Hello,

We run a chain of bicycle shops, and our customers keep asking for a road bicycle in the style of about 1980: drop bars, slim round tubes and gears on the frame, but new and with spares to be had. We would like you to design one. We expect to sell 2,000 a year in a single frame size, without pedals.

Riders weigh up to 90 kg. They ride paved roads in all weathers, stand on the pedals uphill and brake hard downhill, with their hands either on top of the brake levers or low on the bar. They need at least ten gears, the lowest giving no more than 2.2 turns of the wheel per turn of the cranks and the highest at least 3.6.

Please keep the mass below 11.5 kg. Our storage bays take a bicycle 1.85 m long. Both wheels must come out by hand, without tools, and the saddle must go down at least 50 mm from the height at which we deliver it.

It has to take the spares our workshops hold: hubs 100 mm wide in front and 126 mm behind, measured over the locknuts; bottom bracket cups for a 70 mm shell threaded 36 mm x 24 tpi; 1/2 x 3/32 inch chain; and pedals threaded 9/16 inch x 20 tpi. A standard bottle cage, with two M5 screws 64 mm apart, should fit the frame.

We aim at a works cost of about 650 dollars. Materials, processes and suppliers are up to you.

Kind regards,
Purchasing

## Design

**What the rider does to it**

A 90 kg rider weighs 883 N; I take 1,000 N on the saddle, 70 mm behind its clamp, where the sit bones rest. Standing on a pedal can double the weight, so I take 1,800 N there. With 170 mm cranks and a 42-tooth ring of 85 mm radius, the chain then pulls 1,800 x 170 / 85 = 3,600 N.

A 0.5 g stop on the front wheel alone needs about 500 N at the tyre. At the rim, with a friction of 0.4, that is 500 x 336 / 311 / (2 x 0.4) = 675 N on each block. I design the brakes for 1,000 N in the wire.

**Slim tubes decide the material**

The look calls for tubes of 25 to 32 mm. A steel down tube of 28.6 x 0.9 weighs 0.61 kg per metre. For the same stiffness and outside diameter, aluminium needs a 3.6 mm wall and weighs 0.76 kg. So the frame is alloy steel: head tube 31.75 x 1.0, top tube 25.4 x 0.8, down and seat tubes 28.6 x 0.9.

Butted tubes would take 0.3 mm off the middle 400 mm of three tubes: π x 28 x 0.3 x 400 x 3 x 7.85e-6 = 0.25 kg. The mass limit doesn't need that, and the cost aim speaks against it, so every frame tube has one gauge.

Butt-welded joints would need fewer pieces. Cast lugs suit the period, overlap these thin walls over a long brazed area, and give the seat clamp its ears. I choose lugs.

**Short, with little room for the toes**

Wheels of 672 mm on a 1,000 mm wheelbase make 1,672 mm. Head and seat angles are 74.5 degrees. With 48 mm of rake the trail is (336 x cos 74.5° - 48) / sin 74.5° = 43 mm. From pedal axle to front tyre there are 606 - 170 - 336 = 100 mm, so a toe can touch the tyre in a tight, slow turn. Whether the buyer accepts that is still to be asked; if not, the wheelbase must grow, and the bays leave 178 mm.

**Twelve gears inside 126 mm**

Ten sprockets behind a single ring, at 5.3 mm pitch, would reach 48 mm inward from the smallest, past the hub's right flange. Two rings and six sprockets fit. Rings of 52 and 42 with sprockets of 13 to 21 teeth give 4.0 down to 2.0, and ten gears remain if the rider avoids the two most crossed ones. The smallest sprocket runs 57 mm from the middle, with 5 mm between its face and the dropout.

The rear derailleur must move 5 x 5.3 = 26.5 mm. Its 40 mm links swing from 5.5 degrees outward to 34.5 inward: 40 x (sin 5.5° + sin 34.5°) = 26.5 mm. The front one has 18 mm links and moves 8.8 mm for rings 6.9 mm apart. Screws stop both at each end, and friction washers hold the shift levers against the return springs.

**Wheels that come out by hand**

Wing nuts would need no tools either, but their grip depends on the rider's fingers. A cam lever on a rod through the hollow axle gives a set squeeze. The rear slot opens forward, the way the chain pulls, so locknuts, cap and nut have 30 radial teeth that grip the dropouts.

The brake blocks stand 2 mm off a 20 mm rim. That leaves 24 mm for a 22 mm tyre to pass.

**Rims without hooks**

At 8 bar, a clincher's bead pushes each rim flange outward with about 0.8 x 11 = 9 N per mm. On a flange 6 mm high and 1.3 mm thick that is about 190 MPa; once the brakes have worn it to 1.0 mm, it is about 320 MPa, past the yield of 6061-T6. A glued tubular tyre doesn't load the flanges, so I use a closed box rim. The price is a harder roadside repair.

Thirty-six crossed 2 mm spokes carry the drive torque, which radial spokes could not. One length, 299 mm, serves both wheels.

**One bolt for each brake**

A centre-pull brake needs a second wire and a hanger for its housing. A side-pull hangs on one bolt: the wire pulls one arm while the housing pushes the other. The cost aim decides for it. The wire acts 37 mm from the pivot and the block 38.5 mm, so 675 N at the block takes about 700 N in the wire. The arms are forged 7075-T6.

The wire is fixed 23 mm from the lever's pivot, and the blocks touch after 9 degrees of pull. A hand low on the bar works about 75 mm from that pivot, a hand on top about 45 mm, so the same stop takes some 1.7 times the effort from the top. That is 700 x 23 / 45 = 358 N, beyond many hands: the wire must sit nearer the pivot, as near as the lever's travel allows.

**Carrying the saddle**

The post is 7075-T6, 26.95 mm outside and 22 mm inside. Where it leaves the seat lug the load acts 133 mm behind it: 1,000 x 133 / 1,068 mm³ = 125 MPa, a quarter of its yield. If the seat tube took the whole moment at the post's foot, it would see 1,000 x 155 / 465 mm³ = 333 MPa, against a yield of about 415 even if the alloy steel is annealed.

The two 7 mm rails work hardest. Each carries 460 N at its rear end, 67 mm behind the edge of the clamp: 460 x 67 / 33.7 mm³ = 915 MPa. They are bent soft and then hardened. Even so they yield near 900 MPa, so cradle and rail clamp must reach further back: each 10 mm takes off about 136 MPa.

**Processes for 2,000 a year**

- Tubes are sawn, coped and drilled from stock sizes.
- Lugs, bracket shell, fork crown, dropouts and derailleur links are investment-cast, which suits this volume. They need even walls and cores that draw.
- Cranks, stem, brake arms, brake and shift levers and post are forged, with 3 degrees of draft or more on their flat sides, then machined where they fit.
- Bearing cups, cones, spindle and freewheel bodies are turned, case-hardened and ground.
- Rings, sprockets and cage plates are laser-cut from sheet.
- Rims are extruded, rolled soft, aged and closed over a glued sleeve.
- Saddle shell, pulleys and bar plugs are injection-moulded.

Chain, tyres, caged balls, nipples, tape, screws and pins are bought in standard sizes.

**Order of assembly**

1. Braze frame and fork, align them, tap and ream the seats, plate and paint.
2. Fit bottom bracket and headset.
3. Build the wheels, glue on the tyres, then screw on the freewheel and clamp the wheels in.
4. Fit brakes, cranks, derailleurs, shift levers and chain.
5. Thread the stem over the bare bar, slide in the two sleeve halves, and add brake levers, tape and hoods. Fit the bar, then post and saddle.
6. Run the cables, set stops and blocks.

**Check against the brief**

- Mass below 11.5 kg: met, 10.2 kg.
- Length within 1.85 m: met, 1.67 m.
- Gears: met, twelve (at least ten), from 2.0 (at most 2.2) to 4.0 (at least 3.6).
- Wheels out without tools: met in front. Behind, to be tested once the slots are changed: the derailleur must be swung back, and in the present slots the wheel first slides forward, so that the tyre nearly brushes the front derailleur.
- Saddle down 50 mm: met. The seat tube is bored 150 mm deep and the post stands 83 mm in it, which leaves 67 mm.
- Hubs, bracket cups, chain, pedals and bottle cage: met, all at the sizes given. Sprockets, pulleys and brake blocks are our own, so a stock of spares must be arranged.
- 90 kg rider: not met; to be tested once changed. Post and seat tube have margin against yield, the rails none. Fatigue, the creep of the nylon sockets that hold the rails, and the strength of fork, stem and bar aren't shown: they must be worked out, then tested to ISO 4210. Crank and outer ring may yield locally at 1,800 N on a pedal, so they must be thicker there.
- Hard braking from both hand positions: not met from the top; low on the bar, 700 x 23 / 75 = 215 N isn't shown to suit all hands. Both to be tested once changed, also in the wet, where the blocks grip less, and on a long descent, whose heat can soften the tyre glue. The caliper arms reach an estimated 420 MPa at 1,000 N, against a yield of about 490. More leverage loads them further, so they must be thicker.
- All weathers: to be tested. Most steel is painted, plated or stainless, but axles and sprockets are only blackened, the bearings have only grease and narrow gaps, and the bracket shell has no drain hole, but needs one.
- Works cost of 650 dollars: not costed; quotations must settle it before release. Single-gauge tube, side-pull brakes, one spoke length and bought standard parts serve it.

Two more faults stay open. The rear dropouts have a short lower jaw, so the axle relies on the clamp's teeth. The slots must open downward, so that a jaw takes the chain's pull; the gear hanger has to make way. The thin front derailleur cage can bend if a shift is forced with about 100 N. Its 1.5 mm sheet must be thicker or ribbed.

**Open points, not yet in the model below**

- These hold up its release: brake levers and arms, rail clamping, cranks and outer ring, rear slots, front derailleur cage.
- The drain hole doesn't.

design.py (build123d, millimetres) builds the pieces and their assembly, and ends with product, the parts list, where each made piece names the folder of its shop programs. Its other words: bodies: what moves as one, the first standing still; joins: how the copies of a body hold; joints: a tree, each at 0 in the pose drawn; stops: copies that meet at the end of a range; loops: pins that close a linkage; couples: gears, screws, belts and cables; followers: pushed along until they touch; rolls: how it runs on the floor; springs: their two ends; cables: drawn only; order: each copy with the way it comes from, and how far; show: about six seconds of the product at work; stands: false if it is held, hung or bolted down; along: threaded on before the wire is fixed; bends: pressed aside as the other moves; carries: the load of its use; yearly: how many are made in a year; spec: the ratings, loads, sizes and flows of such a product. Part 1 of 4:

FILE: design.py
"""Lugged steel road bicycle: twelve speeds, side-pull brakes, tubular tyres."""
from functools import cache
from math import acos, asin, atan2, cos, degrees, hypot, pi, radians, sin, tan

from build123d import *


X, Y, Z, O = Vector(1, 0, 0), Vector(0, 1, 0), Vector(0, 0, 1), Vector(0, 0, 0)
CUT, HERE = Mode.SUBTRACT, Location()
UP, FORE, FLIP = Rot(-90, 0, 0), Rot(0, 90, 0), Rot(180, 0, 0)  # z onto y; z onto x; over to the left side
BOTH = (HERE, FLIP)
DRAFT = 3
INCH_PITCH = 25.4 / 24  # 24 threads an inch

# ---- Frame and fork
TYRE_R, TYRE_D, WHEELBASE = 336, 22, 1000
BRACKET_X, BRACKET_DROP, LEAN, RAKE, TOP_FALL = 398, 68, 15.5, 48, 1
SEAT_LENGTH, SEAT_TOP, POST_BORE = 560, 13, (27, 150)  # the seat tube runs through its lug and is opened for the post
CROWN_AT, CROWN_SEAT, HEAD_FOOT, DOWN_AT, HEAD_TOP = 340, 358, 370, 404, 518  # along the steering axis
HEAD_TUBE, TOP_TUBE, MAIN_TUBE = (31.75, 1), (25.4, 0.8), (28.575, 0.9)  # diameter, wall; the gauge of the butts throughout
CHAINSTAY, SEATSTAY, BLADE = (19.05, 1.2), (14, 0.9), (22, 1.3)  # one section; the cast ends carry the taper
BRIDGE_TUBE, PORT_TUBE = (10, 1), (7, 0.8)
LUG_WALL, BRAZE_GAP, SPIGOT = 1.5, 0.3, 10
SHELL_WIDTH, SHELL_D, SHELL_THREAD, SHELL_BORE = 70, 41.5, 36, 35  # Italian bracket, 36 x 24 tpi
SOCKET_FLOOR, STAY_FLOOR = 25, 23
REAR_SPACING, FRONT_SPACING, DROPOUT, FORK_END = 126, 100, 6, 5
SLOT_FALL, HANGER, HANGER_STOP, STOP_REACH = 20, (-8, -26), -112, 13.5  # the stop tab lies behind the derailleur
CHAIN_HORN, SEAT_HORN, FORK_HORN, CAP_AT = 75, 62, 85, 10
BLADE_SPREAD, BLADE_TOP, BLADE_BEND = 27, 346, 20.5
BINDER, SLIT, SEAT_SLIT, VENT = (-21, 6), 2, Pos(-12, -6) * Rot(0, 0, -115), 2
LEVERS_AT, BOTTLE_AT, PORTS_AT, PORT_SLANT = 522, (186, 250), (116, 450), 14  # bottle bosses 64 apart
BRIDGE_AT, STOP_AT, GUIDE_DROP = 49, 90, 23
# ---- Bearings: ball, radius of the row, count
HEAD_BALLS, BRACKET_BALLS, HUB_BALLS = (3.97, 16.6, 20), (6.35, 11.8, 11), (4.76, 9.2, 10)
INNER_BALLS, OUTER_BALLS, BALL_PLAY = (3.175, 21.6, 30), (3.175, 16.6, 24), 0.03
STEERER_D, STEERER_TUBE, CROWN_RACE, CUP_SEAT, TIGHT = 25.4, (27, 3.1), 26.4, 30.1, 0.08  # one-inch threaded headset; below the quill the wall is butted to 2.3
STEERER_TOP, STEERER_THREAD, STEERER_FLAT, QUILL_BORE, CUP_R = 546, 24, 11.9, (22.3, 105), 20.5
LOWER_ROW, UPPER_ROW, CUP_TOP, KEY_WASHER = 362, 526, 11, 1.9
BRACKET_ROW, SPINDLE_D, SPINDLE_END, SQUARE, TAPER, TAPER_LENGTH = 29, 16, 57, 12.7, 2, 18  # square taper, 2 degrees a face
# ---- Wheels
RIM_IN, RIM_OUT, RIM_WIDTH, RIM_WALL = 304, 317, 20, 1.3
SPOKE_BED, RIM_SLEEVE, GLUE_LINE = 2.5, 7, 0.1  # the wall under the nipples; degrees of the sleeve in the joint
SPOKES, CROSSING, SPOKE_D, SPOKE_LENGTH, ELBOW, ELBOW_R, SPOKE_HEAD = 36, 60, 2, 299, 5.4, 2.2, (3.8, 1.2)
SPOKE_THREAD, SPOKE_PITCH, THREAD_LENGTH = 2.3, 0.454, 10  # FG 2.3, 56 tpi
FLANGE_R, FLANGE, SPOKE_CIRCLE, SPOKE_SLANT, NIPPLE_R, NIPPLE_HOLE = 25, 3, 21.5, 5, 3.2, 4.3
FRONT_HUB, REAR_HUB = (40, -33, 33), (34, -30, 18.5)  # end, left flange, right flange
HUB_CUP_D, CUP_HALF, CONE_END, AXLE_D, AXLE_BORE, AXLE_STUB, AXLE_NUT = 26, 4, 9, 10, 5.2, 4, 5
CAM_R, CAM_THROW, CAM_PAST, CAM_PIVOT, SKEWER_CAP, SKEWER_D, SKEWER_NUT = 8, 0.8, 10, 10, 5, 5, 15
SKEWER_R, SERRATIONS, RIDGE = 9, 30, 0.15  # teeth that bite the dropouts, and the width of their crests
BAIL, BAIL_AT, BAIL_RADII = 1.5, 10.5, [2.5, 6, 2.5]  # the D-ring of a skewer's nut
# ---- Drive
PITCH, ROLLER = 12.7, 7.75  # chain 1/2 x 3/32
CRANK, CRANK_TURN, BOLT_CIRCLE, RING, RING_TEETH = 170, 2, 144, 3.42, (52, 42)
TOOTH_HEIGHT, TOOTH_BEVEL, RING_STEP = 3, (2.5, 0.5), 5.3  # above the pitch circle; length and depth; below it, where a ring is thinned
CRANK_BACK, SPIDER, CRANK_FLOOR, CRANK_FACE, EYE_BACK, EYE_FACE = 42, 5, 59, 68, 62, 77
ARM = [(0, 14, CRANK_BACK, 66.5), (-28, 11.5, CRANK_BACK, 68.5), (-55, 11, 56, 70.5), (-150, 9.5, EYE_BACK, 76), (-CRANK, 9, EYE_BACK, 76.5)]  # y, half width, back, face
COGS, COG, COG_GAP, FIRST_COG = (13, 14, 15, 17, 19, 21), 1.9, 3.4, 57
FREEWHEEL_AT, FREEWHEEL_THREAD, SMALL_STEP, LARGE_STEP, STEP_AT, BODY_END = 25, 35, 20.5, 26, 40, 61  # freewheel thread 35 x 24 tpi
INNER_ROW, OUTER_ROW, BARREL_END, CONE_THREAD, SPLINES, SPLINE_D, SPLINE_DEPTH = 28.6, 53, 51.6, 26, 6, 7, 1.3
NECK_BORE, NECK_END, NOTCH = 18, 57.5, (6, 3)  # for a two-prong remover, 25 across, that passes over the locknut
RATCHET, RATCHET_TIP, RATCHET_ROOT, RATCHET_AT, PAWL_AT, PAWL_HEEL, PAWL, PAWL_REACH = 20, 14.8, 16.2, 37.5, 12.3, 3.1, 7.5, 28
PAWL_SEAT, POCKET_ENDS = PAWL_HEEL / 2 + 0.05, (BARREL_END - PAWL + 0.1, BARREL_END - 0.3)  # radius of the pocket's floor, and where its straight ends
POCKET_CUTS = [(PAWL_AT, -PAWL_SEAT), (RATCHET_TIP - 0.6, 0.5)]  # middle and floor: the heel's seat, and the lip that keeps the heel in it
PAWL_SPRING, PAWL_SPRING_AT = (0.2, 2, 2.9), (-3.45, 5.2)  # wire, diameter, fitted length; its foot, from the heel
# ---- Derailleurs: two links on four pins each
LINK_GAP, LINK_WIDTH, CHEEK, PIN, EYE_R, WEB, ROOF, PLATE, TAIL = 14, 16, 3, 4, 3.8, 3.5, 4.5, (3.4, 6.6), 6.5
REAR_LINK, REAR_SWING, REAR_PINS, REAR_TILT, CAGE_DROP = 40, (5.5, -34.5), (0, -17, 73), 14.5, 19  # swing: in top gear, in low gear
FRONT_LINK, FRONT_SWING, FRONT_PINS, CABLE_ARM, CLAMP_TURN = 18, (35, 5), (-16, 151, 24), 19, 35
ARM_FACE, CLAMP_WASHER, GROOVE_AT = 5.5, 1.5, 2.8  # the gear wires lie in the grooves of their clamp washers
SHOULDER, HANGER_SWING = 12, 74  # the rear derailleur swings back on its bolt to let the wheel out
PULLEY_TEETH, PULLEYS, CAGE_GAP, CAGE, PEG_R = 10, ((-10, 20), (0, -25)), 9.2, 2.28, 11
CAGE_SWING = (-62, 35)  # takes up the chain from 42 x 13 to 52 x 21
CAGE_COIL = (2, 6.5, 11 * 360 + 150, -2.3, 9)  # wire, radius, wrap, pitch (left-hand), leg
LINK_COIL, COIL_CHEEK = (1.6, 3.3, 5 * 360 + 87 + FRONT_SWING[0], 1.72, 9), 2.2
PULL_SPRING, PULL_SPRING_AT, LIMIT_D, LIMIT_AT = (1, 5.5), -2, 3, 3  # wire, diameter; spring and long screw lie side by side
FLUSH_SCREW = 6  # the crank passes the front derailleur's inner stop, so this screw locks by a patch and has no nut
GUIDE_SHEET, GUIDE_GAP, GUIDE_TOP, GUIDE_TAIL = 1.52, 10.5, 126, (-75.5, 89)
GUIDE_HOLES = [(-30, 115), (-24.5, 116), (-19, 117)]
BOSS_FACE, BOSS_END, DRUM_R, DRUM_FLANGE, SHIFTER, WASHER, LEFT_PULL, RIGHT_PULL = 17.5, 26, 8, 21, 6, 1.6, 78, 58
LEVER_FACE, LEVER_WASHER = BOSS_FACE + WASHER + SHIFTER, 1.52
# ---- Brakes
BRAKE_AT, CROWN_DEPTH, BRIDGE_DEPTH, ARM_THICK, REAR_ARM, FRONT_ARM, SHOE_AT = 350, 32, 16, 6, 13.5, 20.5, 17
REACH, REACH_SET, BLOCK_GAP, BLOCK, HOLDER, FOOT, SHOE_LENGTH, BRAKE_SWING = 38.5, 2.5, 2, 6, 5, 6, 40, 2.8
SPRING_AT, SPRING_WIRE, SPRING_TOP, PEG, ANCHOR, ADJUSTER = 8, 2, 5.2, (26, -22), (-37, -3), (-37, 29)
COLLAR_R, JOURNAL, LOOP_R, LOOP_PITCH = 7, 7.94, 6, 2.3  # the spring's loops flank the centre bolt's collar
BOSS_STOCK, RIB_ENDS = 1, (-15, -30.5)  # an arm's boss and a shift lever's drum are faced on both sides; a rib leads an arm's foot into its leg
BARREL_D, NIPPLE_SEAT, WIRE_SWING = 8, (6, 3.8, 0.5), (-25, 30)  # a pear nipple's head, neck and seat; the barrel's turn to thread the wire, and in a hard stop
BRAKE_WIRE, WIRE_HOLE, CABLE_BOLT = 1.6, 2, 16  # the pinch bolt's cross hole and length
DOVETAIL, SHOE_END, SQUEEZE, SHOE_HOLES = (4.5, 3.8, 2.5), 2, 0.15, 15  # half widths at floor and mouth, and depth
LEVER_TURN, LEVER_PIVOT, LEVER_BARREL, LEVER_TOP, LEVER_FLOOR, LEVER_ROOF, LEVER_PULL = 31, (36, -7), (59, -5), (66, 33), 24, 6, 9
# ---- Stem, bar and seat
STEM_AT, STEM_REACH, STEM_FALL, QUILL_D, QUILL, STEM_TOP, PINCH_TURN = 592, 100, 18, 22.15, 125, 11.5, -130  # 22.2 quill
EYE_WIDTH, EYE_WAIST, EXPANDER_SEAT = 38, 15, 2  # the eye is narrow underneath, to pass the bends of the bar
BAR, SLEEVE, BAR_HALF, BAR_CORNER, BAR_RAMP, DROP_R, BAR_FALL, DROP_BEND, BAR_END = (23.8, 1.5), (26, 100), 190, 43, 79, 58, 21.5, 148.5, 88
POST_D, POST_FOOT, POST_TOP, RAIL_D, RAIL_SPREAD, CRADLE, RAIL_CLAMP, CRADLE_LENGTH = 26.95, 490, 698, 7, 22, 10.5, 11.5, 34  # 27.0 post; rails 7 at 44
CRADLE_AT, ROCKER, POST_ARM, TILT, SADDLE_WASHER = (-4, 12), 35, 16, 6, (14, 16, 3)  # the cradle rocks in a hollow of this radius
POST_HEAD, SADDLE_SCREW = 32, 45  # width of the arm under the cradle; length of its M8 bolt
SADDLE_X, SADDLE_Z, PADDING, SHELL = 186, 956, (4, 7), 2.5  # padding at the sides and on top
SADDLE_ROWS = [(-131, 26, 44, 60), (-124, 47, 37, 70), (-111, 63, 28, 73), (-91, 71, 18, 70), (-66, 68, 10, 66), (-36, 55, 3, 63), (-6, 42, 0, 62),
               (29, 32, 3, 62), (64, 25, 16, 63), (104, 21, 28, 64), (129, 19, 32, 63), (142, 16, 34, 59), (149, 11, 35, 50)]  # x, half width, edge, top
RAIL = [(-88, 57, 30), (-88, 24, 30), (-46, CRADLE_AT[1], RAIL_SPREAD), (21, CRADLE_AT[1], RAIL_SPREAD), (49, 18, 10), (84, 22, 7), (84, 49, 7)]
RAIL_R, NOSE_SLOT = 14, 2.4  # the nose sockets are this much longer than wide, to take up the scatter of the rails' span
REAR_SOCKET, NOSE_SOCKET, SADDLE_RIB, RIB_REACH = (18, 2.9), (10, 2.3), 2.9, (60, 45)  # depth, wall; root of the ribs that brace the rear sockets, and their reach along and across


# ---- Places. A side frame has x and y in the bicycle's plane, and z toward the drive side.
def polar(r, angle, z=0):
    return Vector(r * cos(radians(angle)), r * sin(radians(angle)), z)


def bearing(v):
    return degrees(atan2(v.Y, v.X))


def turn(angle):
    return Rot(0, 0, angle)


def side(x, z):
    return Pos(x, 0, z) * Rot(90, 0, 0)


def spot(frame, *at):
    return (frame * Pos(*at)).position


def way(frame, v):
    return spot(frame, v) - frame.position


def seen(frame, point):
    return spot(frame.inverse(), point)


def aim(at, z, x=None):
    z = Vector(z).normalized()
    return Location(Plane(at, x_dir=x and x - z * x.dot(z), z_dir=z))


def hand(v, s):
    """The point on the right (s = 1) or on the left (s = -1)."""
    return Vector(v.X, v.Y, s * v.Z)


def pitch_radius(teeth):
    return PITCH / 2 / sin(pi / teeth)


REAR, FRONT, BRACKET = side(0, TYRE_R), side(WHEELBASE, TYRE_R), side(BRACKET_X, TYRE_R - BRACKET_DROP)
SEAT, HEAD = BRACKET * turn(LEAN), FRONT * turn(LEAN) * Pos(-RAKE, 0)
CLUSTER, SADDLE = SEAT * Pos(0, SEAT_LENGTH), side(SADDLE_X, SADDLE_Z)
DOWN_END = seen(BRACKET, spot(HEAD, 0, DOWN_AT))
DOWN, DOWN_SLOPE, TOP = BRACKET * turn(bearing(DOWN_END)), bearing(DOWN_END), CLUSTER * turn(-LEAN - TOP_FALL)
TOP_LENGTH = -seen(HEAD, CLUSTER.position).X / cos(radians(LEAN + TOP_FALL))
TOP_AT = seen(HEAD, spot(TOP, TOP_LENGTH, 0)).Y
NODE = Vector(0, 8, 70)  # where the axes of the stays meet, from the rear axle
CHAIN_RUN, SEAT_RUN = seen(REAR, spot(BRACKET, 0, 0, 15)) - NODE, seen(REAR, spot(CLUSTER, 0, 0, 22.8)) - NODE
REAR_BRAKE = REAR * Pos(NODE.X, NODE.Y) * turn(bearing(SEAT_RUN) - 90) * Pos(-BRIDGE_DEPTH / 2, BRAKE_AT - 7.5) * Rot(0, -90, 0)
CALIPERS = (HEAD * Pos(CROWN_DEPTH / 2, BRAKE_AT) * FORE, REAR_BRAKE)
BLADE_R = (RAKE - FORK_HORN * sin(radians(BLADE_BEND))) / (1 - cos(radians(BLADE_BEND)))
BLADE_SPLAY = degrees(atan2((FRONT_SPACING + FORK_END) / 2 - BLADE_SPREAD, BLADE_TOP))
BLADE_TIP = Vector(RAKE, 0) + polar(FORK_HORN, 90 + BLADE_BEND)
BLADE_PATH = [Vector(0, BLADE_TOP), Vector(0, RAKE / tan(radians(BLADE_BEND))), BLADE_TIP]


def stay(run, s, along=0):
    """On a stay's axis, from the rear axle: z up the stay, x outward."""
    return aim(hand(NODE + run.normalized() * along, s), hand(run, s), Z * s)


def blade(s):
    """The plane of a fork blade, in the head's frame."""
    return Pos(0, 0, s * (FRONT_SPACING + FORK_END) / 2) * Rot(-s * BLADE_SPLAY, 0, 0)


# ---- Features
def route(points, radii, closed=False):
    """Straights through the points, each corner rounded by its radius."""
    corners = []
    for i, (p, r) in enumerate(zip(points, radii)):
        a, b = (points[i - 1] - p).normalized(), (points[(i + 1) % len(points)] - p).normalized()
        half = radians(a.get_angle(b)) / 2
        corners.append([p + a * r / tan(half), p + (a + b).normalized() * (r / sin(half) - r), p + b * r / tan(half)] if r else [p])
    edges = []
    for this, after in zip(corners, corners[1:] + [corners[0] if closed else None]):
        edges += [Edge.make_three_point_arc(*this)] if len(this) == 3 else []
        edges += [Edge.make_line(this[-1], after[0])] if after and (after[0] - this[-1]).length > 1e-5 else []
    return Wire(edges)


def outline(points):
    """A face from corners (x, y) or (x, y, radius)."""
    points = [tuple(p) for p in points]
    if sum(a[0] * b[1] - a[1] * b[0] for a, b in zip(points, points[1:] + points[:1])) < 0:
        points.reverse()
    return Face(route([Vector(p[:2]) for p in points], [p[2] if len(p) > 2 else 0 for p in points], True))


def disc(r, *at):
    return Pos(*at or (0, 0)) * Face(Wire.make_circle(r))


def box(x0, x1, y0, y1, r=0):
    return outline([(x0, y0, r), (x1, y0, r), (x1, y1, r), (x0, y1, r)])


def hexagon(flats):
    return outline([polar(flats / 3 ** 0.5, a) for a in range(0, 360, 60)])


def prism(face, z0, z1, at=HERE):
    return at * Pos(0, 0, z0) * Solid.extrude(face, Z * (z1 - z0))


def cylinder(a, b, d):
    return Solid.make_cylinder(d / 2, (Vector(b) - Vector(a)).length, Plane(a, z_dir=Vector(b) - Vector(a)))


def revolved(points, at=HERE):
    """The corners (r, z) turned about z."""
    return at * Solid.revolve(Rot(90, 0, 0) * outline(points), 360, Axis.Z)


def pad(face, z0, z1, at=HERE, mode=Mode.ADD):
    extrude(at * Pos(0, 0, z0) * face, z1 - z0, dir=way(at, Z), mode=mode)


def spin(points, at=HERE, mode=Mode.ADD):
    revolve(at * Rot(90, 0, 0) * outline(points), Axis(at.position, way(at, Z)), mode=mode)


def drafted(face, up, down=0, edge=0, at=HERE):
    """A forging's body: it narrows both ways from the parting, and its edges are rounded."""
    for height, flip in ((up, False), (down, True)):
        if height:
            half = Solid.extrude_taper(face, Z * height, DRAFT)
            half = half.fillet(edge, half.faces().sort_by(Axis.Z)[-1].edges()) if edge else half
            add(at * (half.mirror(Plane.XY) if flip else half))


def along(path, d, wall=0):
    """Rod or tube on a path."""
    section = Face(Wire.make_circle(d / 2), [Wire.make_circle(d / 2 - wall)] if wall else [])
    sweep(aim(path @ 0, path % 0) * section, path)


def core(solid, pull):
    """A cast hollow, whose core draws along pull."""
    add(solid, mode=CUT)


def machined(solid):
    """Stock that is turned or broached away."""
    add(solid, mode=CUT)


def drill(at, along, d, depth, flat=False, ream=False, tap=0, pitch=0):
    """A hole from at, to a point or a flat bottom; tap is the length of its thread."""
    r = (tap_drill(d, abs(pitch)) if tap else d) / 2
    add(revolved([(0, 0), (d / 2, 0), *[(d / 2, tap), (r, tap)] * bool(tap), (r, depth), (0, depth + 0.6 * r * (not flat))], aim(at, along)), mode=CUT)


def tap_drill(d, pitch=0):
    size = d - (pitch or {3: 0.5, 4: 0.7, 5: 0.8, 6: 1, 8: 1.2}[d])
    return round(size, 1) if size < 13 else round(2 * size) / 2


def pocket(face, floor, top, cutter, at=HERE):
    """Milled from the z of at, with an end mill of that diameter."""
    pad(face, floor, top, at, CUT)


def slit(at, width, reach=40):
    """Sawn in the plane of at, up to its x axis from the -y side."""
    pad(box(-reach, reach, -reach, 0), -width / 2, width / 2, at, CUT)


def flats(across, floor, top, cutter=7.938):
    for angle in (0, 180):
        pocket(turn(angle) * box(across / 2, across / 2 + 20, -30, 30), floor, top, cutter)


def spanner_flats(across, floor, top):
    pocket(Face(Wire.make_circle(across + 10), [hexagon(across).outer_wire()]), floor, top, 11.113)


def groove_depth(r):
    return pi * r / SERRATIONS - RIDGE / 2


def serrate(r, at=HERE):
    """Radial V grooves in the face z = 0 of at, out to r."""
    groove = Solid.make_loft([Wire.make_polygon([(x, -groove_depth(x) - 0.03, -0.03), (x, groove_depth(x) + 0.03, -0.03), (x, 0, groove_depth(x))]) for x in (1.5, r + 0.5)], True)
    add([at * turn(k * 360 / SERRATIONS) * groove for k in range(SERRATIONS)], mode=CUT)


def ring(bore, outside, z0, z1):
    with BuildPart() as part:
        with BuildSketch(Plane.XY.offset(z0)):
            Circle(outside / 2)
            Circle(bore / 2, mode=CUT)
        extrude(amount=z1 - z0)
    return part.part


def track(balls, cone, up, z=0):
    """The corner (r, z, radius) of a ball track: a cone's or a cup's, above (up = 1) or below the row."""
    r = balls[0] / 2 + BALL_PLAY
    return balls[1] + (-r if cone else r), z + up * r, r


# ---- Frame
def tube(size, start, end):
    add(ring(size[0] - 2 * size[1], size[0], start, end))


def cope(at, axis, d, reach=25):
    drill(Vector(at) + axis.normalized() * reach, -axis, d, 2 * reach)


def make_head_tube():
    with BuildPart() as part:
        length, r, bore = HEAD_TOP - HEAD_FOOT, HEAD_TUBE[0] / 2, HEAD_TUBE[0] / 2 - HEAD_TUBE[1]
        spin([(r, 0), (r, length), (CUP_SEAT / 2, length), (CUP_SEAT / 2, length - 12), (bore, length - 13), (bore, 13), (CUP_SEAT / 2, 12), (CUP_SEAT / 2, 0)])
    return part.part


def port(k):
    """A brake cable's way through the top tube's underside: z leads out."""
    return aim((PORTS_AT[k], -TOP_TUBE[0] / 2 + 2.5, 0), polar(1, -PORT_SLANT if k else 180 + PORT_SLANT))


def make_top_tube():
    with BuildPart() as part:
        add(FORE * ring(TOP_TUBE[0] - 2 * TOP_TUBE[1], TOP_TUBE[0], 0, TOP_LENGTH))
        for x, d in ((0, MAIN_TUBE[0]), (TOP_LENGTH, HEAD_TUBE[0])):
            cope((x, 0, 0), polar(1, 90 + LEAN + TOP_FALL), d)
        for k in (0, 1):
            drill(spot(port(k), 0, 0, 30), -way(port(k), Z), PORT_TUBE[0] + BRAZE_GAP, 52)
    return part.part


def make_down_tube():
    with BuildPart() as part:
        add(FORE * ring(MAIN_TUBE[0] - 2 * MAIN_TUBE[1], MAIN_TUBE[0], SOCKET_FLOOR, DOWN_END.length))
        cope((DOWN_END.length, 0, 0), polar(1, 90 + LEAN - DOWN_SLOPE), HEAD_TUBE[0], 32)
        for x in BOTTLE_AT:
            drill((x, MAIN_TUBE[0] / 2, 0), -Y, 7.1, 5)
    return part.part

def make_seat_tube():
    with BuildPart() as part:
        add(UP * ring(MAIN_TUBE[0] - 2 * MAIN_TUBE[1], MAIN_TUBE[0], SOCKET_FLOOR, SEAT_LENGTH + SEAT_TOP))
        drill(Y * (SEAT_LENGTH + SEAT_TOP), -Y, *POST_BORE, flat=True)
        slit(Pos(0, SEAT_LENGTH) * SEAT_SLIT, SLIT, 30)
    return part.part


def socket(size, angle, length):
    """A lug's socket, scalloped at the sides so that it ends in two points."""
    r = (size[0] + BRAZE_GAP) / 2 + LUG_WALL
    return cylinder(O, polar(length, angle), 2 * r) - prism(disc(1.25 * r, polar(length + 0.45 * r, angle)), -r - 1, r + 1)


def lug(main, flush, point, branch, angle, length):
    """A sleeve from its flush end to its points, with a socket; the bores follow."""
    add(socket(main, 90 if point > 0 else -90, abs(point)))
    add(cylinder(O, Y * flush, main[0] + BRAZE_GAP + 2 * LUG_WALL))
    add(socket(branch, angle, length))


def lug_bores(main, branch, angle):
    core(cylinder(Y * -45, Y * 45, main[0] + BRAZE_GAP), Y)
    core(cylinder(O, polar(70, angle), branch[0] + BRAZE_GAP), polar(1, angle))


def make_upper_lug():
    with BuildPart() as part:
        lug(HEAD_TUBE, HEAD_TOP - TOP_AT, -30, TOP_TUBE, 180 - LEAN - TOP_FALL, 48)
        lug_bores(HEAD_TUBE, TOP_TUBE, 180 - LEAN - TOP_FALL)
    return part.part


def make_lower_lug():
    with BuildPart() as part:
        lug(HEAD_TUBE, HEAD_FOOT - DOWN_AT, 28, MAIN_TUBE, 180 + DOWN_SLOPE - LEAN, 56)
        lug_bores(HEAD_TUBE, MAIN_TUBE, 180 + DOWN_SLOPE - LEAN)
    return part.part


def make_seat_lug():
    with BuildPart() as part:
        lug(MAIN_TUBE, SEAT_TOP, -34, TOP_TUBE, -LEAN - TOP_FALL, 46)
        pad(outline([(-13, -2), (-13, 12.5), (-27.5, 12.5, 6), (-27.5, -2, 6)]), -11, 11)  # binder ears
        pad(disc(7), -17.8, 17.8)  # seats of the stay caps
        for s in (1, -1):
            add(CLUSTER.inverse() * REAR * stay(SEAT_RUN, s, SEAT_RUN.length) * cylinder(Z * -30, Z * 30, SEATSTAY[0] + BRAZE_GAP), mode=CUT)
        lug_bores(MAIN_TUBE, TOP_TUBE, -LEAN - TOP_FALL)
        drill((*BINDER, 11), -Z, 6, 26, tap=24)
        drill((*BINDER, 11), -Z, 6.6, 11)
        slit(SEAT_SLIT, SLIT, 30)
    return part.part


def make_bracket_shell():
    with BuildPart() as part:
        half, mains = SHELL_WIDTH / 2, (90 + LEAN, DOWN_SLOPE)
        stays = [BRACKET.inverse() * REAR * stay(CHAIN_RUN, s, CHAIN_RUN.length) for s in (1, -1)]
        pad(disc(SHELL_D / 2), -half - 0.6, half + 0.6)
        pad(box(-1.8, 1.8, -GUIDE_DROP - 2.6, -18, 1), -11, 11)  # cable guide
        for angle in mains:
            add(socket(MAIN_TUBE, angle, 54))
        for at in stays:
            add(at * cylinder(O, Z * -42, CHAINSTAY[0] + BRAZE_GAP + 2 * LUG_WALL))
        core(cylinder(Z * -40, Z * 40, SHELL_BORE - 1.5), Z)
        for angle in mains:
            core(revolved([(0, 0), (12.5, 0), (12.5, SOCKET_FLOOR), ((MAIN_TUBE[0] + BRAZE_GAP) / 2, SOCKET_FLOOR), ((MAIN_TUBE[0] + BRAZE_GAP) / 2, 60), (0, 60)], aim(O, polar(1, angle))), polar(1, angle))
        for at in stays:
            core(revolved([(0, 0), (7, 0), (7, STAY_FLOOR), ((CHAINSTAY[0] + BRAZE_GAP) / 2, STAY_FLOOR), ((CHAINSTAY[0] + BRAZE_GAP) / 2, 50), (0, 50)], at * FLIP), -way(at, Z))
        for s in (1, -1):
            drill(Z * s * (half + 0.6), Z * -s, 44, 0.6, flat=True)
            drill(Z * s * half, Z * -s, SHELL_THREAD, half + 1, tap=15, pitch=INCH_PITCH)
            drill((1.8, -GUIDE_DROP, 7 * s), -X, 2.5, 5)
    return part.part


def make_chainstay():
    with BuildPart() as part:
        tube(CHAINSTAY, CHAIN_HORN, CHAIN_RUN.length - STAY_FLOOR)
    return part.part


def make_seatstay():
    with BuildPart() as part:
        tube(SEATSTAY, SEAT_HORN, SEAT_RUN.length - CAP_AT)
        drill((-SEATSTAY[0] / 2, 0, SEAT_HORN + 25), X, 3, 3)  # vent
    return part.part


CAP_MITRE, CAP_LENGTH = 60, 14


def make_stay_cap():
    with BuildPart() as part:
        pad(disc(SEATSTAY[0] / 2), -SPIGOT, 2 * CAP_LENGTH)
        split(bisect_by=Plane(Z * CAP_LENGTH, z_dir=(tan(radians(CAP_MITRE)), 0, 1)), keep=Keep.BOTTOM)
        machined(ring(SEATSTAY[0] - 2 * SEATSTAY[1] - BRAZE_GAP, SEATSTAY[0] + 2, -SPIGOT, 0))
    return part.part


def horn(at, size, start, tip, end):
    """The tapering, hollow end of a stay or blade, with a spigot for the tube."""
    r = size[0] / 2 - size[1] - BRAZE_GAP / 2
    top, outside = end + SPIGOT, size[0] / 2 + 1
    spin([(0, start - 2), (tip / 2, start, 2), (size[0] / 2, end), (size[0] / 2, top), (0, top)], at)
    hollow = [(0, start + 14), (tip / 2 - 1.5, start + 15), (r - 1.6, end), (r - 1.6, top)]
    core(revolved([*hollow, (r, top), (r, end), (outside, end), (outside, top + 3), (0, top + 3)], at), way(at, Z))


def make_dropout(s):
    with BuildPart() as part:
        below = [(1, -20, 8), (1, -35, 8.5), (-17, -35, 8.5), (-17, -12, 12)] if s > 0 else [(-16, -8, 10)]
        with BuildSketch() as plate:
            add(outline([(-22, 2, 6), (-16, 15, 10), (5, 26, 10), (10, 32), (15, 29), (17, 15, 8), (30, 6), (29, -1), (22, -5), (2, -5), (2, -12), *below]))
            if s > 0:
                add(Pos(HANGER) * turn(HANGER_STOP) * outline([(6, 0), (STOP_REACH, 0), (STOP_REACH, 3, 1), (6, 7)]))
            add(turn(-SLOT_FALL) * box(-15.5, 40, -5.1, 5.1, 5.05), mode=CUT)
            add(outline([(-2, 10.5, 1), (15, 5, 1), (7, 20, 1)]), mode=CUT)
        face = s * REAR_SPACING / 2
        pad(plate.face(), *sorted((face, face + s * DROPOUT)))
        horn(stay(CHAIN_RUN, s), CHAINSTAY, 22, 9, CHAIN_HORN)
        horn(stay(SEAT_RUN, s), SEATSTAY, 20, 8, SEAT_HORN)
        drill(polar(-23, -SLOT_FALL, face + s * DROPOUT / 2), polar(1, -SLOT_FALL), 3, 12, tap=10)  # axle screw
        if s > 0:
            drill((*HANGER, face + DROPOUT), -Z, 10, 11, tap=9, pitch=1)  # gear hanger, M10 x 1
    return part.part


CHAIN_BRIDGE = REAR * Pos(hand(stay(CHAIN_RUN, 1, CHAIN_RUN.length - BRIDGE_AT).position, 0))
BRAKE_BRIDGE = REAR_BRAKE * Pos(0, 0, -BRIDGE_DEPTH / 2)


def between(frame, run):
    """Where the stays pass a bridge: each one's point and axis."""
    stays = [frame.inverse() * REAR * stay(run, s) for s in (1, -1)]
    middle = way(stays[0], Z) + way(stays[1], Z)
    return [(at.position - way(at, Z) * (at.position.dot(middle) / way(at, Z).dot(middle)), way(at, Z)) for at in stays]


def make_chainstay_bridge():
    with BuildPart() as part:
        ends = between(CHAIN_BRIDGE, CHAIN_RUN)
        tube(BRIDGE_TUBE, -ends[0][0].Z + 5, ends[0][0].Z - 5)
        for at, axis in ends:
            cope(at, axis, CHAINSTAY[0], 10)
        drill(Y * -BRIDGE_TUBE[0] / 2, Y, VENT, 2)  # vent
    return part.part


def make_brake_bridge():
    with BuildPart() as part:
        ends = between(BRAKE_BRIDGE, SEAT_RUN)
        half = abs(ends[0][0].X) - 3
        add(cylinder(X * -half, X * half, 9))
        pad(box(-7, 7, -7, 7, 3), -BRIDGE_DEPTH / 2, BRIDGE_DEPTH / 2)
        drill(Z * BRIDGE_DEPTH / 2, -Z, 6.1, BRIDGE_DEPTH + 3)
        for at, axis in ends:
            cope(at, axis, SEATSTAY[0], 10)
    return part.part


def make_lever_boss():
    with BuildPart() as part:
        spin([(0, 11.5), (7.5, 11.5), (7.5, BOSS_FACE), (3.97, BOSS_FACE), (3.97, BOSS_END), (0, BOSS_END)])
        flats(6.8, BOSS_END - 1.5, BOSS_END)
        drill(Z * BOSS_END, -Z, 5, 16, tap=10)
        cope(O, X, MAIN_TUBE[0], 10)
    return part.part


def make_bottle_boss():
    with BuildPart() as part:
        spin([(0, -5), (3.5, -5), (3.5, 0), (4.5, 0), (4.5, 1.5), (0, 1.5)])
        drill(Z * 1.5, -Z, 5, 10, tap=8.5)
    return part.part


def make_cable_port():
    with BuildPart() as part:
        tube(PORT_TUBE, -12, 22)
    return part.part


def make_cable_stop():
    with BuildPart() as part:
        spin([(0, 0), (3.5, 0), (3.5, 12), (0, 12)])
        drill(O, Z, 5, 8, flat=True)
        drill(Z * 8, Z, 2, 6)
    return part.part


# ---- Fork and headset
def make_steerer():
    with BuildPart() as part:
        r, bore, seat = STEERER_D / 2, STEERER_TUBE[0] / 2 - STEERER_TUBE[1], (CROWN_RACE + TIGHT) / 2
        spin([(bore, CROWN_AT), (seat, CROWN_AT), (seat, CROWN_SEAT + 7), (r, CROWN_SEAT + 19), (r, STEERER_TOP - 0.7), (r - 0.7, STEERER_TOP), (bore, STEERER_TOP)])
        drill(Z * STEERER_TOP, -Z, *QUILL_BORE, ream=True)
        pocket(box(-30, -STEERER_FLAT, -20, 20), UPPER_ROW + CUP_TOP - 1, STEERER_TOP, 7.938)  # for the keyed washer
        drill((seat, 0, BRAKE_AT), -X, 6.5, 30)
    return part.part


def make_fork_crown():
    with BuildPart() as part:
        outside = BLADE[0] + BRAZE_GAP + 2 * LUG_WALL
        pad(outline([(-BLADE_SPREAD, CROWN_AT - 7), (-10, CROWN_AT, 12), (10, CROWN_AT, 12), (BLADE_SPREAD, CROWN_AT - 7), (BLADE_SPREAD, BLADE_TOP + 5), (14, CROWN_SEAT - 1), (-14, CROWN_SEAT - 1), (-BLADE_SPREAD, BLADE_TOP + 5)]), -8, 8, FORE)
        pad(disc(15.5), CROWN_AT, CROWN_SEAT + 0.6, UP)
        pad(disc(6.5, 0, BRAKE_AT), -CROWN_DEPTH / 2, CROWN_DEPTH / 2, FORE)
        for s in (1, -1):
            spin([(0, BLADE_TOP - 20), (outside / 2, BLADE_TOP - 20), (outside / 2, BLADE_TOP + 4, 4), (0, BLADE_TOP + 5.5)], blade(s) * UP)
        core(cylinder(Y * (CROWN_AT - 10), Y * (CROWN_SEAT + 3), CROWN_RACE - 1.5), Y)
        for s in (1, -1):
            core(blade(s) * cylinder(Y * (BLADE_TOP - 25), Y * BLADE_TOP, BLADE[0] + BRAZE_GAP), way(blade(s), -Y))
        drill(Y * (CROWN_SEAT + 0.6), -Y, 26.591, 26)
        drill(Y * (CROWN_SEAT + 0.6), -Y, 34, 0.6, flat=True)
        drill((CROWN_DEPTH / 2, BRAKE_AT, 0), -X, 6.1, CROWN_DEPTH + 3)
    return part.part


def make_fork_blade():
    with BuildPart() as part:
        path = route(BLADE_PATH, [0, BLADE_R - 10, 0])
        along(path, *BLADE)
        back = (path % 0.92).cross(Z)
        drill(path @ 0.92 + back * BLADE[0] / 2, -back, VENT, 3)  # vent
    return part.part


def make_fork_end(s):
    with BuildPart() as part:
        with BuildSketch() as plate:
            add(outline([(-11, -10, 4), (11, -10, 4), (11, 8, 10), (-3, 20), (-11, 16)]))
            add(box(-4.65, 4.65, -20, 4.65, 4.6), mode=CUT)  # 9 mm axle
        face = s * FRONT_SPACING / 2
        pad(plate.face(), *sorted((face, face + s * FORK_END)), Pos(RAKE, 0))
        horn(blade(s) * aim((RAKE, 0, 0), polar(1, 90 + BLADE_BEND)), BLADE, 15, 12, FORK_HORN)
    return part.part


def make_crown_race():
    with BuildPart() as part:
        r, z, ball = corner = track(HEAD_BALLS, True, -1)
        foot = CROWN_SEAT - LOWER_ROW
        spin([(CROWN_RACE / 2, foot), (17.5, foot), (17.5, z), corner, (r, 1), (CROWN_RACE / 2, 1)])
    return part.part


def make_lower_cup():
    with BuildPart() as part:
        r, z, ball = corner = track(HEAD_BALLS, False, 1)
        top, seat = HEAD_FOOT - LOWER_ROW, (CUP_SEAT + TIGHT) / 2
        spin([(r, -1.5), (CUP_R, -1.5), (CUP_R, 4, 2), (17, top), (seat, top), (seat, top + 8), (seat - 0.5, top + 9), (13.6, top + 9), (13.6, z), corner])
    return part.part


def make_upper_race():
    with BuildPart() as part:
        r, z, ball = corner = track(HEAD_BALLS, True, -1)
        foot, seat = HEAD_TOP - UPPER_ROW, (CUP_SEAT + TIGHT) / 2
        spin([(13.2, foot - 9), (seat - 0.5, foot - 9), (seat, foot - 8), (seat, foot), (18, foot), (18, z), corner, (r, 1), (13.2, 1)])
    return part.part


def make_screwed_cup():
    with BuildPart() as part:
        r, z, ball = corner = track(HEAD_BALLS, False, 1)
        spin([(r, -3), (CUP_R, -3), (CUP_R, 3.5, 2), (18, 6), (18, CUP_TOP), (STEERER_D / 2, CUP_TOP), (STEERER_D / 2, z), corner])
        spanner_flats(32, 6.5, CUP_TOP)
    return part.part


def keyed_washer(outside, bore, left, right, thickness):
    with BuildPart() as part:
        with BuildSketch():
            Circle(outside / 2)
            add(disc(bore / 2) & box(left, right, -bore, bore), mode=CUT)
        extrude(amount=thickness)
    return part.part


def make_head_washer():
    return keyed_washer(33, STEERER_D + 0.3, -STEERER_FLAT - 0.15, 20, KEY_WASHER)


def make_head_locknut():
    with BuildPart() as part:
        spin([(STEERER_D / 2, 0), (18, 0), (18, 6), (15, 9), (STEERER_D / 2, 9)])
        spanner_flats(32, 2.5, 9)
    return part.part


def make_ball_ring(balls):
    with BuildPart() as part:
        add(ring(2 * balls[1] - 0.6, 2 * balls[1] + 0.6, -0.4, 0.4))
        with PolarLocations(balls[1], balls[2]):
            Sphere(balls[0] / 2, rotation=(0, 0, 0))
    return part.part


# ---- Wheels
def lacing(i):
    """Spoke i: its angle at the rim, its side, and whether it leads or trails."""
    return (i + 0.5) * 360 / SPOKES, 1 - 2 * (i % 2), 1 - 2 * (i // 2 % 2)


def rim_hole(i):
    """The hole's middle on the rim's inner wall, and its axis outward."""
    angle, s, lead = lacing(i)
    at = polar(RIM_IN + SPOKE_BED, angle)
    return at, (at - polar(SPOKE_CIRCLE, angle + lead * CROSSING, s * RIM_IN * tan(radians(SPOKE_SLANT)))).normalized()


def spoke_places(hub, i):
    """The places of spoke i and of its nipple. Heads lie inside and outside the flange in turn."""
    (angle, s, lead), (wall, axis) = lacing(i), rim_hole(i)
    hole, nipple = polar(SPOKE_CIRCLE, angle + lead * CROSSING, hub[2] if s > 0 else hub[1]), wall + axis * 2.62
    run, out = (nipple - hole).normalized(), Z * s * lead
    out = (out - run * out.dot(run)).normalized()
    lean = asin((ELBOW - FLANGE / 2) / (nipple - hole).length)
    shank, leg = run * cos(lean) - out * sin(lean), out * cos(lean) + run * sin(lean)
    head = hole - leg * (FLANGE / 2 + SPOKE_HEAD[0] / 2 * abs(shank.Z)) / abs(leg.Z)
    return aim(head, shank, leg), aim(head + leg * ELBOW + shank * (nipple - head).dot(shank), shank)


SPOKE_PATH = [X * -SPOKE_HEAD[1], X * ELBOW, Vector(ELBOW, 0, SPOKE_LENGTH)]


def make_spoke():
    with BuildPart() as part:
        along(route(SPOKE_PATH, [0, ELBOW_R, 0]), SPOKE_D)
        add(cylinder(SPOKE_PATH[0], O, SPOKE_HEAD[0]))
        add(cylinder(SPOKE_PATH[-1] - Z * THREAD_LENGTH, SPOKE_PATH[-1], SPOKE_THREAD))
    return part.part


def make_nipple():
    with BuildPart() as part:
        spin([(SPOKE_THREAD / 2, -12), (1.9, -12), (1.9, -2.57), (NIPPLE_R, -1.45, 2.5), (NIPPLE_R, 0.8), (SPOKE_THREAD / 2, 0.8)])
    return part.part


def rim_section(play=0):
    """Outside and hollow, as (r, z); with play, the sleeve in the hollow."""
    half, wall, bed = RIM_WIDTH / 2, RIM_WALL + play, TYRE_R - TYRE_D / 2
    outside = [(RIM_IN, 4.5), (RIM_IN + 3, half), (RIM_OUT, half), (RIM_OUT, 7.55)]
    hollow = [(RIM_IN + SPOKE_BED + play, 4.6), (RIM_IN + 4.4 + play, half - wall), (RIM_OUT - wall, half - wall), (RIM_OUT - wall, 8 + play)]
    dish = lambda r: [(bed - r * cos(radians(a)), r * sin(radians(a))) for a in (30, 15, 0, -15, -30)]
    return [[*points, *dish(r), *[(x, -z) for x, z in points[::-1]]] for points, r in ((outside, TYRE_D / 2), (hollow, TYRE_D / 2 + wall))]


def make_rim():
    with BuildPart() as part:  # its ends butt over the sleeve, opposite the valve, and the spokes draw them shut
        outside, hollow = rim_section()
        spin(outside)
        spin(hollow, mode=CUT)
        for at, axis in map(rim_hole, range(SPOKES)):
            drill(at + axis * 12, -axis, 8, 8)
            drill(at + axis * 2, -axis, NIPPLE_HOLE, 6)
        drill(X * RIM_OUT, -X, 6.5, 17)  # Presta valve
    return part.part


def make_rim_sleeve():
    with BuildPart() as part:
        revolve(turn(180 - RIM_SLEEVE / 2) * Rot(90, 0, 0) * outline(rim_section(GLUE_LINE)[1]), Axis.Z, RIM_SLEEVE)
    return part.part


def make_tyre():
    with BuildPart() as part:
        Torus(TYRE_R - TYRE_D / 2, TYRE_D / 2)
        Torus(TYRE_R - TYRE_D / 2, TYRE_D / 2 - 1.6, mode=CUT)
        spin([(0, RIM_IN - 24), (1.5, RIM_IN - 24), (3, RIM_IN - 15), (3, TYRE_R - TYRE_D + 1), (0, TYRE_R - TYRE_D + 1)], FORE)
    return part.part


def make_hub(hub):
    with BuildPart() as part:
        end, left, right = hub
        half, seat, floor = FLANGE / 2, HUB_CUP_D / 2, end - 2 * CUP_HALF
        flange = lambda z, s: [(16, z - s * half, 2), (FLANGE_R, z - s * half, 0.8), (FLANGE_R, z + s * half, 0.8), (16, z + s * half)]
        thread = FREEWHEEL_THREAD / 2
        drive = [(19, right + half), (19, FREEWHEEL_AT), (thread - 1, FREEWHEEL_AT), (thread - 1, FREEWHEEL_AT + 2), (thread, FREEWHEEL_AT + 2), (thread, end - 0.7), (thread - 0.7, end)]
        plain = [(16, right + half), (16, end, 1.5)]
        spin([(seat, -end), (16, -end, 1.5), *flange(left, -1)[::-1], (14.5, left + 8), (7.5, left + 16, 12), (7.5, right - 16, 12), (14.5, right - 8), *flange(right, 1)[:3],
              *(drive if hub == REAR_HUB else plain), (seat, end), (seat, floor), (5.75, floor), (5.75, -floor), (seat, -floor)])
        for angle, s, lead in map(lacing, range(SPOKES)):
            drill(polar(SPOKE_CIRCLE, angle + lead * CROSSING, (right if s > 0 else left) + s * half), Z * -s, 2.6, FLANGE + 1)
    return part.part


def make_hub_cup():
    with BuildPart() as part:
        r, z, ball = corner = track(HUB_BALLS, False, -1)
        seat = (HUB_CUP_D + TIGHT) / 2
        spin([(7.5, -CUP_HALF), (seat - 0.5, -CUP_HALF), (seat, -CUP_HALF + 1), (seat, CUP_HALF), (r, CUP_HALF), corner, (7.5, z)])
    return part.part


def make_hub_cone():
    with BuildPart() as part:
        r, z, ball = corner = track(HUB_BALLS, True, 1)
        spin([(AXLE_D / 2, -2), (r, -2), corner, (11.3, z), (11.3, CUP_HALF), (8.5, CUP_HALF + 1), (8.5, CONE_END), (AXLE_D / 2, CONE_END)])
        flats(14, CUP_HALF + 2, CONE_END)
    return part.part


def make_axle(spacing):
    with BuildPart() as part:  # M10 x 1; the front one ends in 9 mm
        half, r, bore = spacing / 2, AXLE_D / 2, AXLE_BORE / 2
        tip = 4.5 if spacing == FRONT_SPACING else r
        end = [(r, half - 0.5), (tip, half)] * (tip < r) + [(tip, half + AXLE_STUB - 0.6), (tip - 0.6, half + AXLE_STUB), (bore, half + AXLE_STUB)]
        spin(end + [(x, -z) for x, z in end[::-1]])
    return part.part


SPACER_AT = REAR_HUB[0] - CUP_HALF + CONE_END


def make_axle_spacer():
    return ring(AXLE_D + 0.2, 14, SPACER_AT, REAR_SPACING / 2 - AXLE_NUT)

def make_axle_nut():
    with BuildPart() as part:
        add(ring(AXLE_D, 17, 0, AXLE_NUT))
        flats(14, 0, 2.8)
        serrate(8.5, Pos(0, 0, AXLE_NUT) * FLIP)
    return part.part


CAM = polar(CAM_THROW, 270 - CAM_PAST)
CAM_AT = SKEWER_CAP + CAM_R - CAM.Y  # from the dropout's face
CLAMPED = (FRONT_SPACING / 2 + FORK_END, REAR_SPACING / 2 + DROPOUT)


def make_skewer_rod(half):
    with BuildPart() as part:
        pad(disc(SKEWER_D / 2), -half - CAM_AT - 2.5, half + SKEWER_NUT - 1)
    return part.part


def make_skewer_nut():
    with BuildPart() as part:
        spin([(0, 0), (SKEWER_R, 0), (SKEWER_R, 5), (5, SKEWER_NUT), (0, SKEWER_NUT)])
        drill(O, Z, SKEWER_D, SKEWER_NUT + 4, tap=SKEWER_NUT + 2)
        for s in (1, -1):
            drill((0, s * 8, BAIL_AT), Y * -s, BAIL + 0.1, 4.2)
        serrate(SKEWER_R)
    return part.part


BAIL_PATH = [Y * 4.2, Y * 12, X * -21.5, Y * -12, Y * -4.2]


def make_skewer_ring():
    with BuildPart() as part:
        along(route(BAIL_PATH, [0, *BAIL_RADII, 0]), BAIL)
    return part.part


def make_skewer_cap():
    with BuildPart() as part:
        spin([(2.6, 0), (SKEWER_R, 0), (SKEWER_R, 3), (7.5, SKEWER_CAP), (2.6, SKEWER_CAP)])
        serrate(SKEWER_R)
    return part.part


def make_skewer_barrel():
    with BuildPart() as part:
        r = CAM_PIVOT / 2 - 0.04
        spin([(0, -6), (r, -6), (r, 6, 0.5), (0, 6)])
        drill(Y * CAM_PIVOT / 2, -Y, SKEWER_D, CAM_PIVOT + 4, tap=CAM_PIVOT + 2)
    return part.part


def make_skewer_lever():
    with BuildPart() as part:  # the cam lies open
        pad(disc(CAM_R, CAM), -6, 6)
        pad(outline([(3, -6), (14, -6, 8), (24, -3.5, 20), (60, -7.5, 5), (60, 7.5, 5), (24, 3.5, 20), (14, 6, 8), (3, 6)]), -CAM.Y - 1.8, -CAM.Y + 1.8, Rot(90, 0, 0))
        core(prism(box(-10, SKEWER_D / 2 + 0.03, -10, 10), -2.7, 2.7), -X)
        drill(Z * 6, -Z, CAM_PIVOT, 17, ream=True)
    return part.part


# ---- Drive
def toothed(teeth, height=TOOTH_HEIGHT, flank=27):
    """A chain wheel's outline, with a roller's seat on x."""
    r, seat = pitch_radius(teeth), ROLLER / 2 + 0.08
    root = r - seat / sin(radians(flank))
    tip = flank - degrees(asin(root * sin(radians(flank)) / (r + height)))
    points = []
    for k in range(teeth):
        angle = k * 360 / teeth
        points += [polar(r + height, angle - tip), (*tuple(polar(root, angle))[:2], seat), polar(r + height, angle + tip)]
    return outline(points)


def bevel_teeth(teeth):
    """The tips are pointed from both sides, to lead the chain on."""
    tip, (length, depth) = pitch_radius(teeth) + TOOTH_HEIGHT, TOOTH_BEVEL
    for z, s in ((0, depth), (COG, -depth)):
        machined(revolved([(tip - 2 * length, z - s), (tip + length, z - s), (tip + length, z + 2 * s)]))


ARMS = [90 + 72 * k for k in range(5)]
RING_FACES, RING_NUT = (CRANK_BACK + SPIDER + RING, CRANK_BACK - RING), SPIDER + 2 * RING - 0.6


def make_chainring(teeth):
    with BuildPart() as part:  # the teeth lie flush with the face that is bolted to the spider
        large, r, foot = teeth == RING_TEETH[0], pitch_radius(teeth), BOLT_CIRCLE / 2 - 7.5
        inside, flare = (r - 13, (5.5, 25)) if large else (r - 10.5, (7.5, 7.5))
        with BuildSketch(mode=Mode.PRIVATE) as window:
            add(turn(ARMS[0]) * disc(inside))
            for angle in ARMS:
                add(turn(angle) * outline([(foot, -flare[0], 6.5), (inside + 9, -flare[1]), (inside + 9, flare[1]), (foot, flare[0], 6.5)]), mode=CUT)
            fillet([v for v in window.vertices() if abs(hypot(v.X, v.Y) - inside) < 0.01], 9 if large else 2)
        with BuildSketch():
            add(turn(90) * toothed(teeth))
            add(window.sketch, mode=CUT)
            with PolarLocations(BOLT_CIRCLE / 2, len(ARMS), ARMS[0]):
                Circle(5.1, mode=CUT)
                if large:
                    add(outline([(8.5, -7.5, 2), (18.5, -14.5, 2), (20.5, 0, 50), (18.5, 14.5, 2), (8.5, 7.5, 2)]), mode=CUT)
        extrude(amount=RING)
        machined(revolved([(r - RING_STEP, RING + 1), (r - RING_STEP, COG, 0.762), (r + 9, COG), (r + 9, RING + 1)]))
        bevel_teeth(teeth)
    return part.part


def square_at(z):
    return SQUARE + 2 * (SPINDLE_END - z) * tan(radians(TAPER))


def flute(at, start, end, width, depth):
    add(at * Solid.extrude_taper(Pos(0, 0, 1) * -box(start, end, -width / 2 - 0.5, width / 2 + 0.5, width / 2), Z * (-depth - 1), 30), mode=CUT)


def make_crank(spider):
    with BuildPart() as part:
        lean = tan(radians(DRAFT + 1))
        loft([Pos(0, y) * Rot(90, 0, 0) * outline([(-b, z0), (b, z0), (b - lean * (z1 - z0), z1, 3), (-b + lean * (z1 - z0), z1, 3)]) for y, b, z0, z1 in ARM], ruled=True)
        drafted(disc(18), CRANK_FACE - CRANK_BACK, edge=2.5, at=Pos(0, 0, CRANK_BACK))
        drafted(disc(13), EYE_FACE - EYE_BACK, edge=2, at=Pos(0, -CRANK, EYE_BACK))
        (y0, _, _, z0), (y1, _, _, z1) = ARM[2:4]
        flute(aim((0, y0, z0), (0, z1 - z0, y0 - y1), -Y), 0, y0 - y1 - 2, 5, 1.2)
        for angle in ARMS * spider:
            at, tip = Pos(0, 0, CRANK_BACK) * turn(angle), BOLT_CIRCLE / 2
            drafted(outline([(10, -13, 2), (26, -6.5, 20), (tip - 14, -4.8, 20), (tip + 7.2, -8, 6), (tip + 7.2, 8, 6), (tip - 14, 4.8, 20), (26, 6.5, 20), (10, 13, 2)]), 8, edge=1.5, at=at)
            flute(at * Pos(0, 0, 8), 27, 54, 3.5, 1.2)
            drill(polar(tip, angle, CRANK_BACK + 8), -Z, 19, 8 - SPIDER, flat=True)
            drill(polar(tip, angle, CRANK_BACK + SPIDER), -Z, 10.1, SPIDER + 4)
        drill(Z * CRANK_FACE, -Z, 22, CRANK_FACE - CRANK_FLOOR, flat=True, tap=7, pitch=1)  # extractor thread M22 x 1
        drill(Z * CRANK_FLOOR, -Z, 12.4, 22)
        drill((0, -CRANK, EYE_FACE), -Z, 14.29, 22, tap=18, pitch=1.27 if spider else -1.27)  # pedal thread 9/16 x 20 tpi, left-hand on the left
        machined(Solid.make_loft([Pos(0, 0, z) * Wire.make_rect(square_at(z) - TIGHT, square_at(z) - TIGHT) for z in (CRANK_BACK, CRANK_FLOOR)]))
    return part.part


def make_spindle():
    with BuildPart() as part:
        r, z, ball = corner = track(BRACKET_BALLS, True, -1, BRACKET_ROW)
        half = [(SPINDLE_D / 2, z - 9, 8), (12, z - 2.5), (12, z), corner, (r, BRACKET_ROW + 1), (SPINDLE_D / 2, BRACKET_ROW + 1), (SPINDLE_D / 2, SPINDLE_END - 0.8), (SPINDLE_D / 2 - 0.8, SPINDLE_END), (0, SPINDLE_END)]
        spin(half + [(p[0], -p[1], *p[2:]) for p in half[::-1]])
        start, end = SPINDLE_END - TAPER_LENGTH - 4, SPINDLE_END + 10
        for up in (X, Y):
            for ends in ((1, 1), (1, -1), (-1, 1), (-1, -1)):
                corners = [(start, square_at(start) / 2, 4), (end, square_at(end) / 2), (end, 25), (start, 25)]
                pocket(outline([(p[0] * ends[0], p[1] * ends[1], *p[2:]) for p in corners]), -6.5, 9, 7.938, aim(O, up, Z))
        for s in (1, -1):
            drill(Z * s * SPINDLE_END, Z * -s, 8, 22, tap=17, pitch=1)  # crank bolt, M8 x 1
    return part.part


CUP_FACE, LOCKRING, COG_LOCKRING = 39, 3.42, 3.04


def make_bracket_cup(fixed):
    with BuildPart() as part:
        r, z, ball = corner = track(BRACKET_BALLS, False, 1, BRACKET_ROW)
        thread, face = SHELL_THREAD / 2, SHELL_WIDTH / 2
        flange = [(thread, face - 2), (thread - 1, face - 2), (thread - 1, face), (21, face), (21, CUP_FACE)] if fixed else [(thread, CUP_FACE)]
        spin([(r, 23), (thread - 0.7, 23), (thread, 23.7), *flange, (SPINDLE_D / 2 + 0.4, CUP_FACE), (SPINDLE_D / 2 + 0.4, z), corner])
        if fixed:
            flats(36, face + 1, CUP_FACE)
        for s in (1, -1) * (not fixed):
            drill((13.5 * s, 0, CUP_FACE), -Z, 3, 3)  # for the pin spanner
    return part.part


def notched_ring(bore, outside, notches, depth, thickness):
    with BuildPart() as part:
        with BuildSketch():
            Circle(outside / 2)
            with PolarLocations(outside / 2, notches):
                RectangleRounded(2 * depth, 5, 0.5, mode=CUT)
        extrude(amount=thickness)
        machined(prism(disc(bore / 2), 0, thickness))
    return part.part


def make_bracket_lockring():
    return notched_ring(SHELL_THREAD, 45, 6, 2, LOCKRING)


def make_ring_nut():
    with BuildPart() as part:
        spin([(4, -1), (6, -1), (6, 0), (5, 0), (5, RING_NUT), (4, RING_NUT)])
    return part.part


def cog_at(k):
    return FIRST_COG - k * (COG + COG_GAP) - COG / 2


def spline(r, play=0):
    return [turn(k * 360 / SPLINES) * box(r - SPLINE_DEPTH + play, r + 9, play - SPLINE_D / 2, SPLINE_D / 2 - play, SPLINE_D / 2 - play) for k in range(SPLINES)]
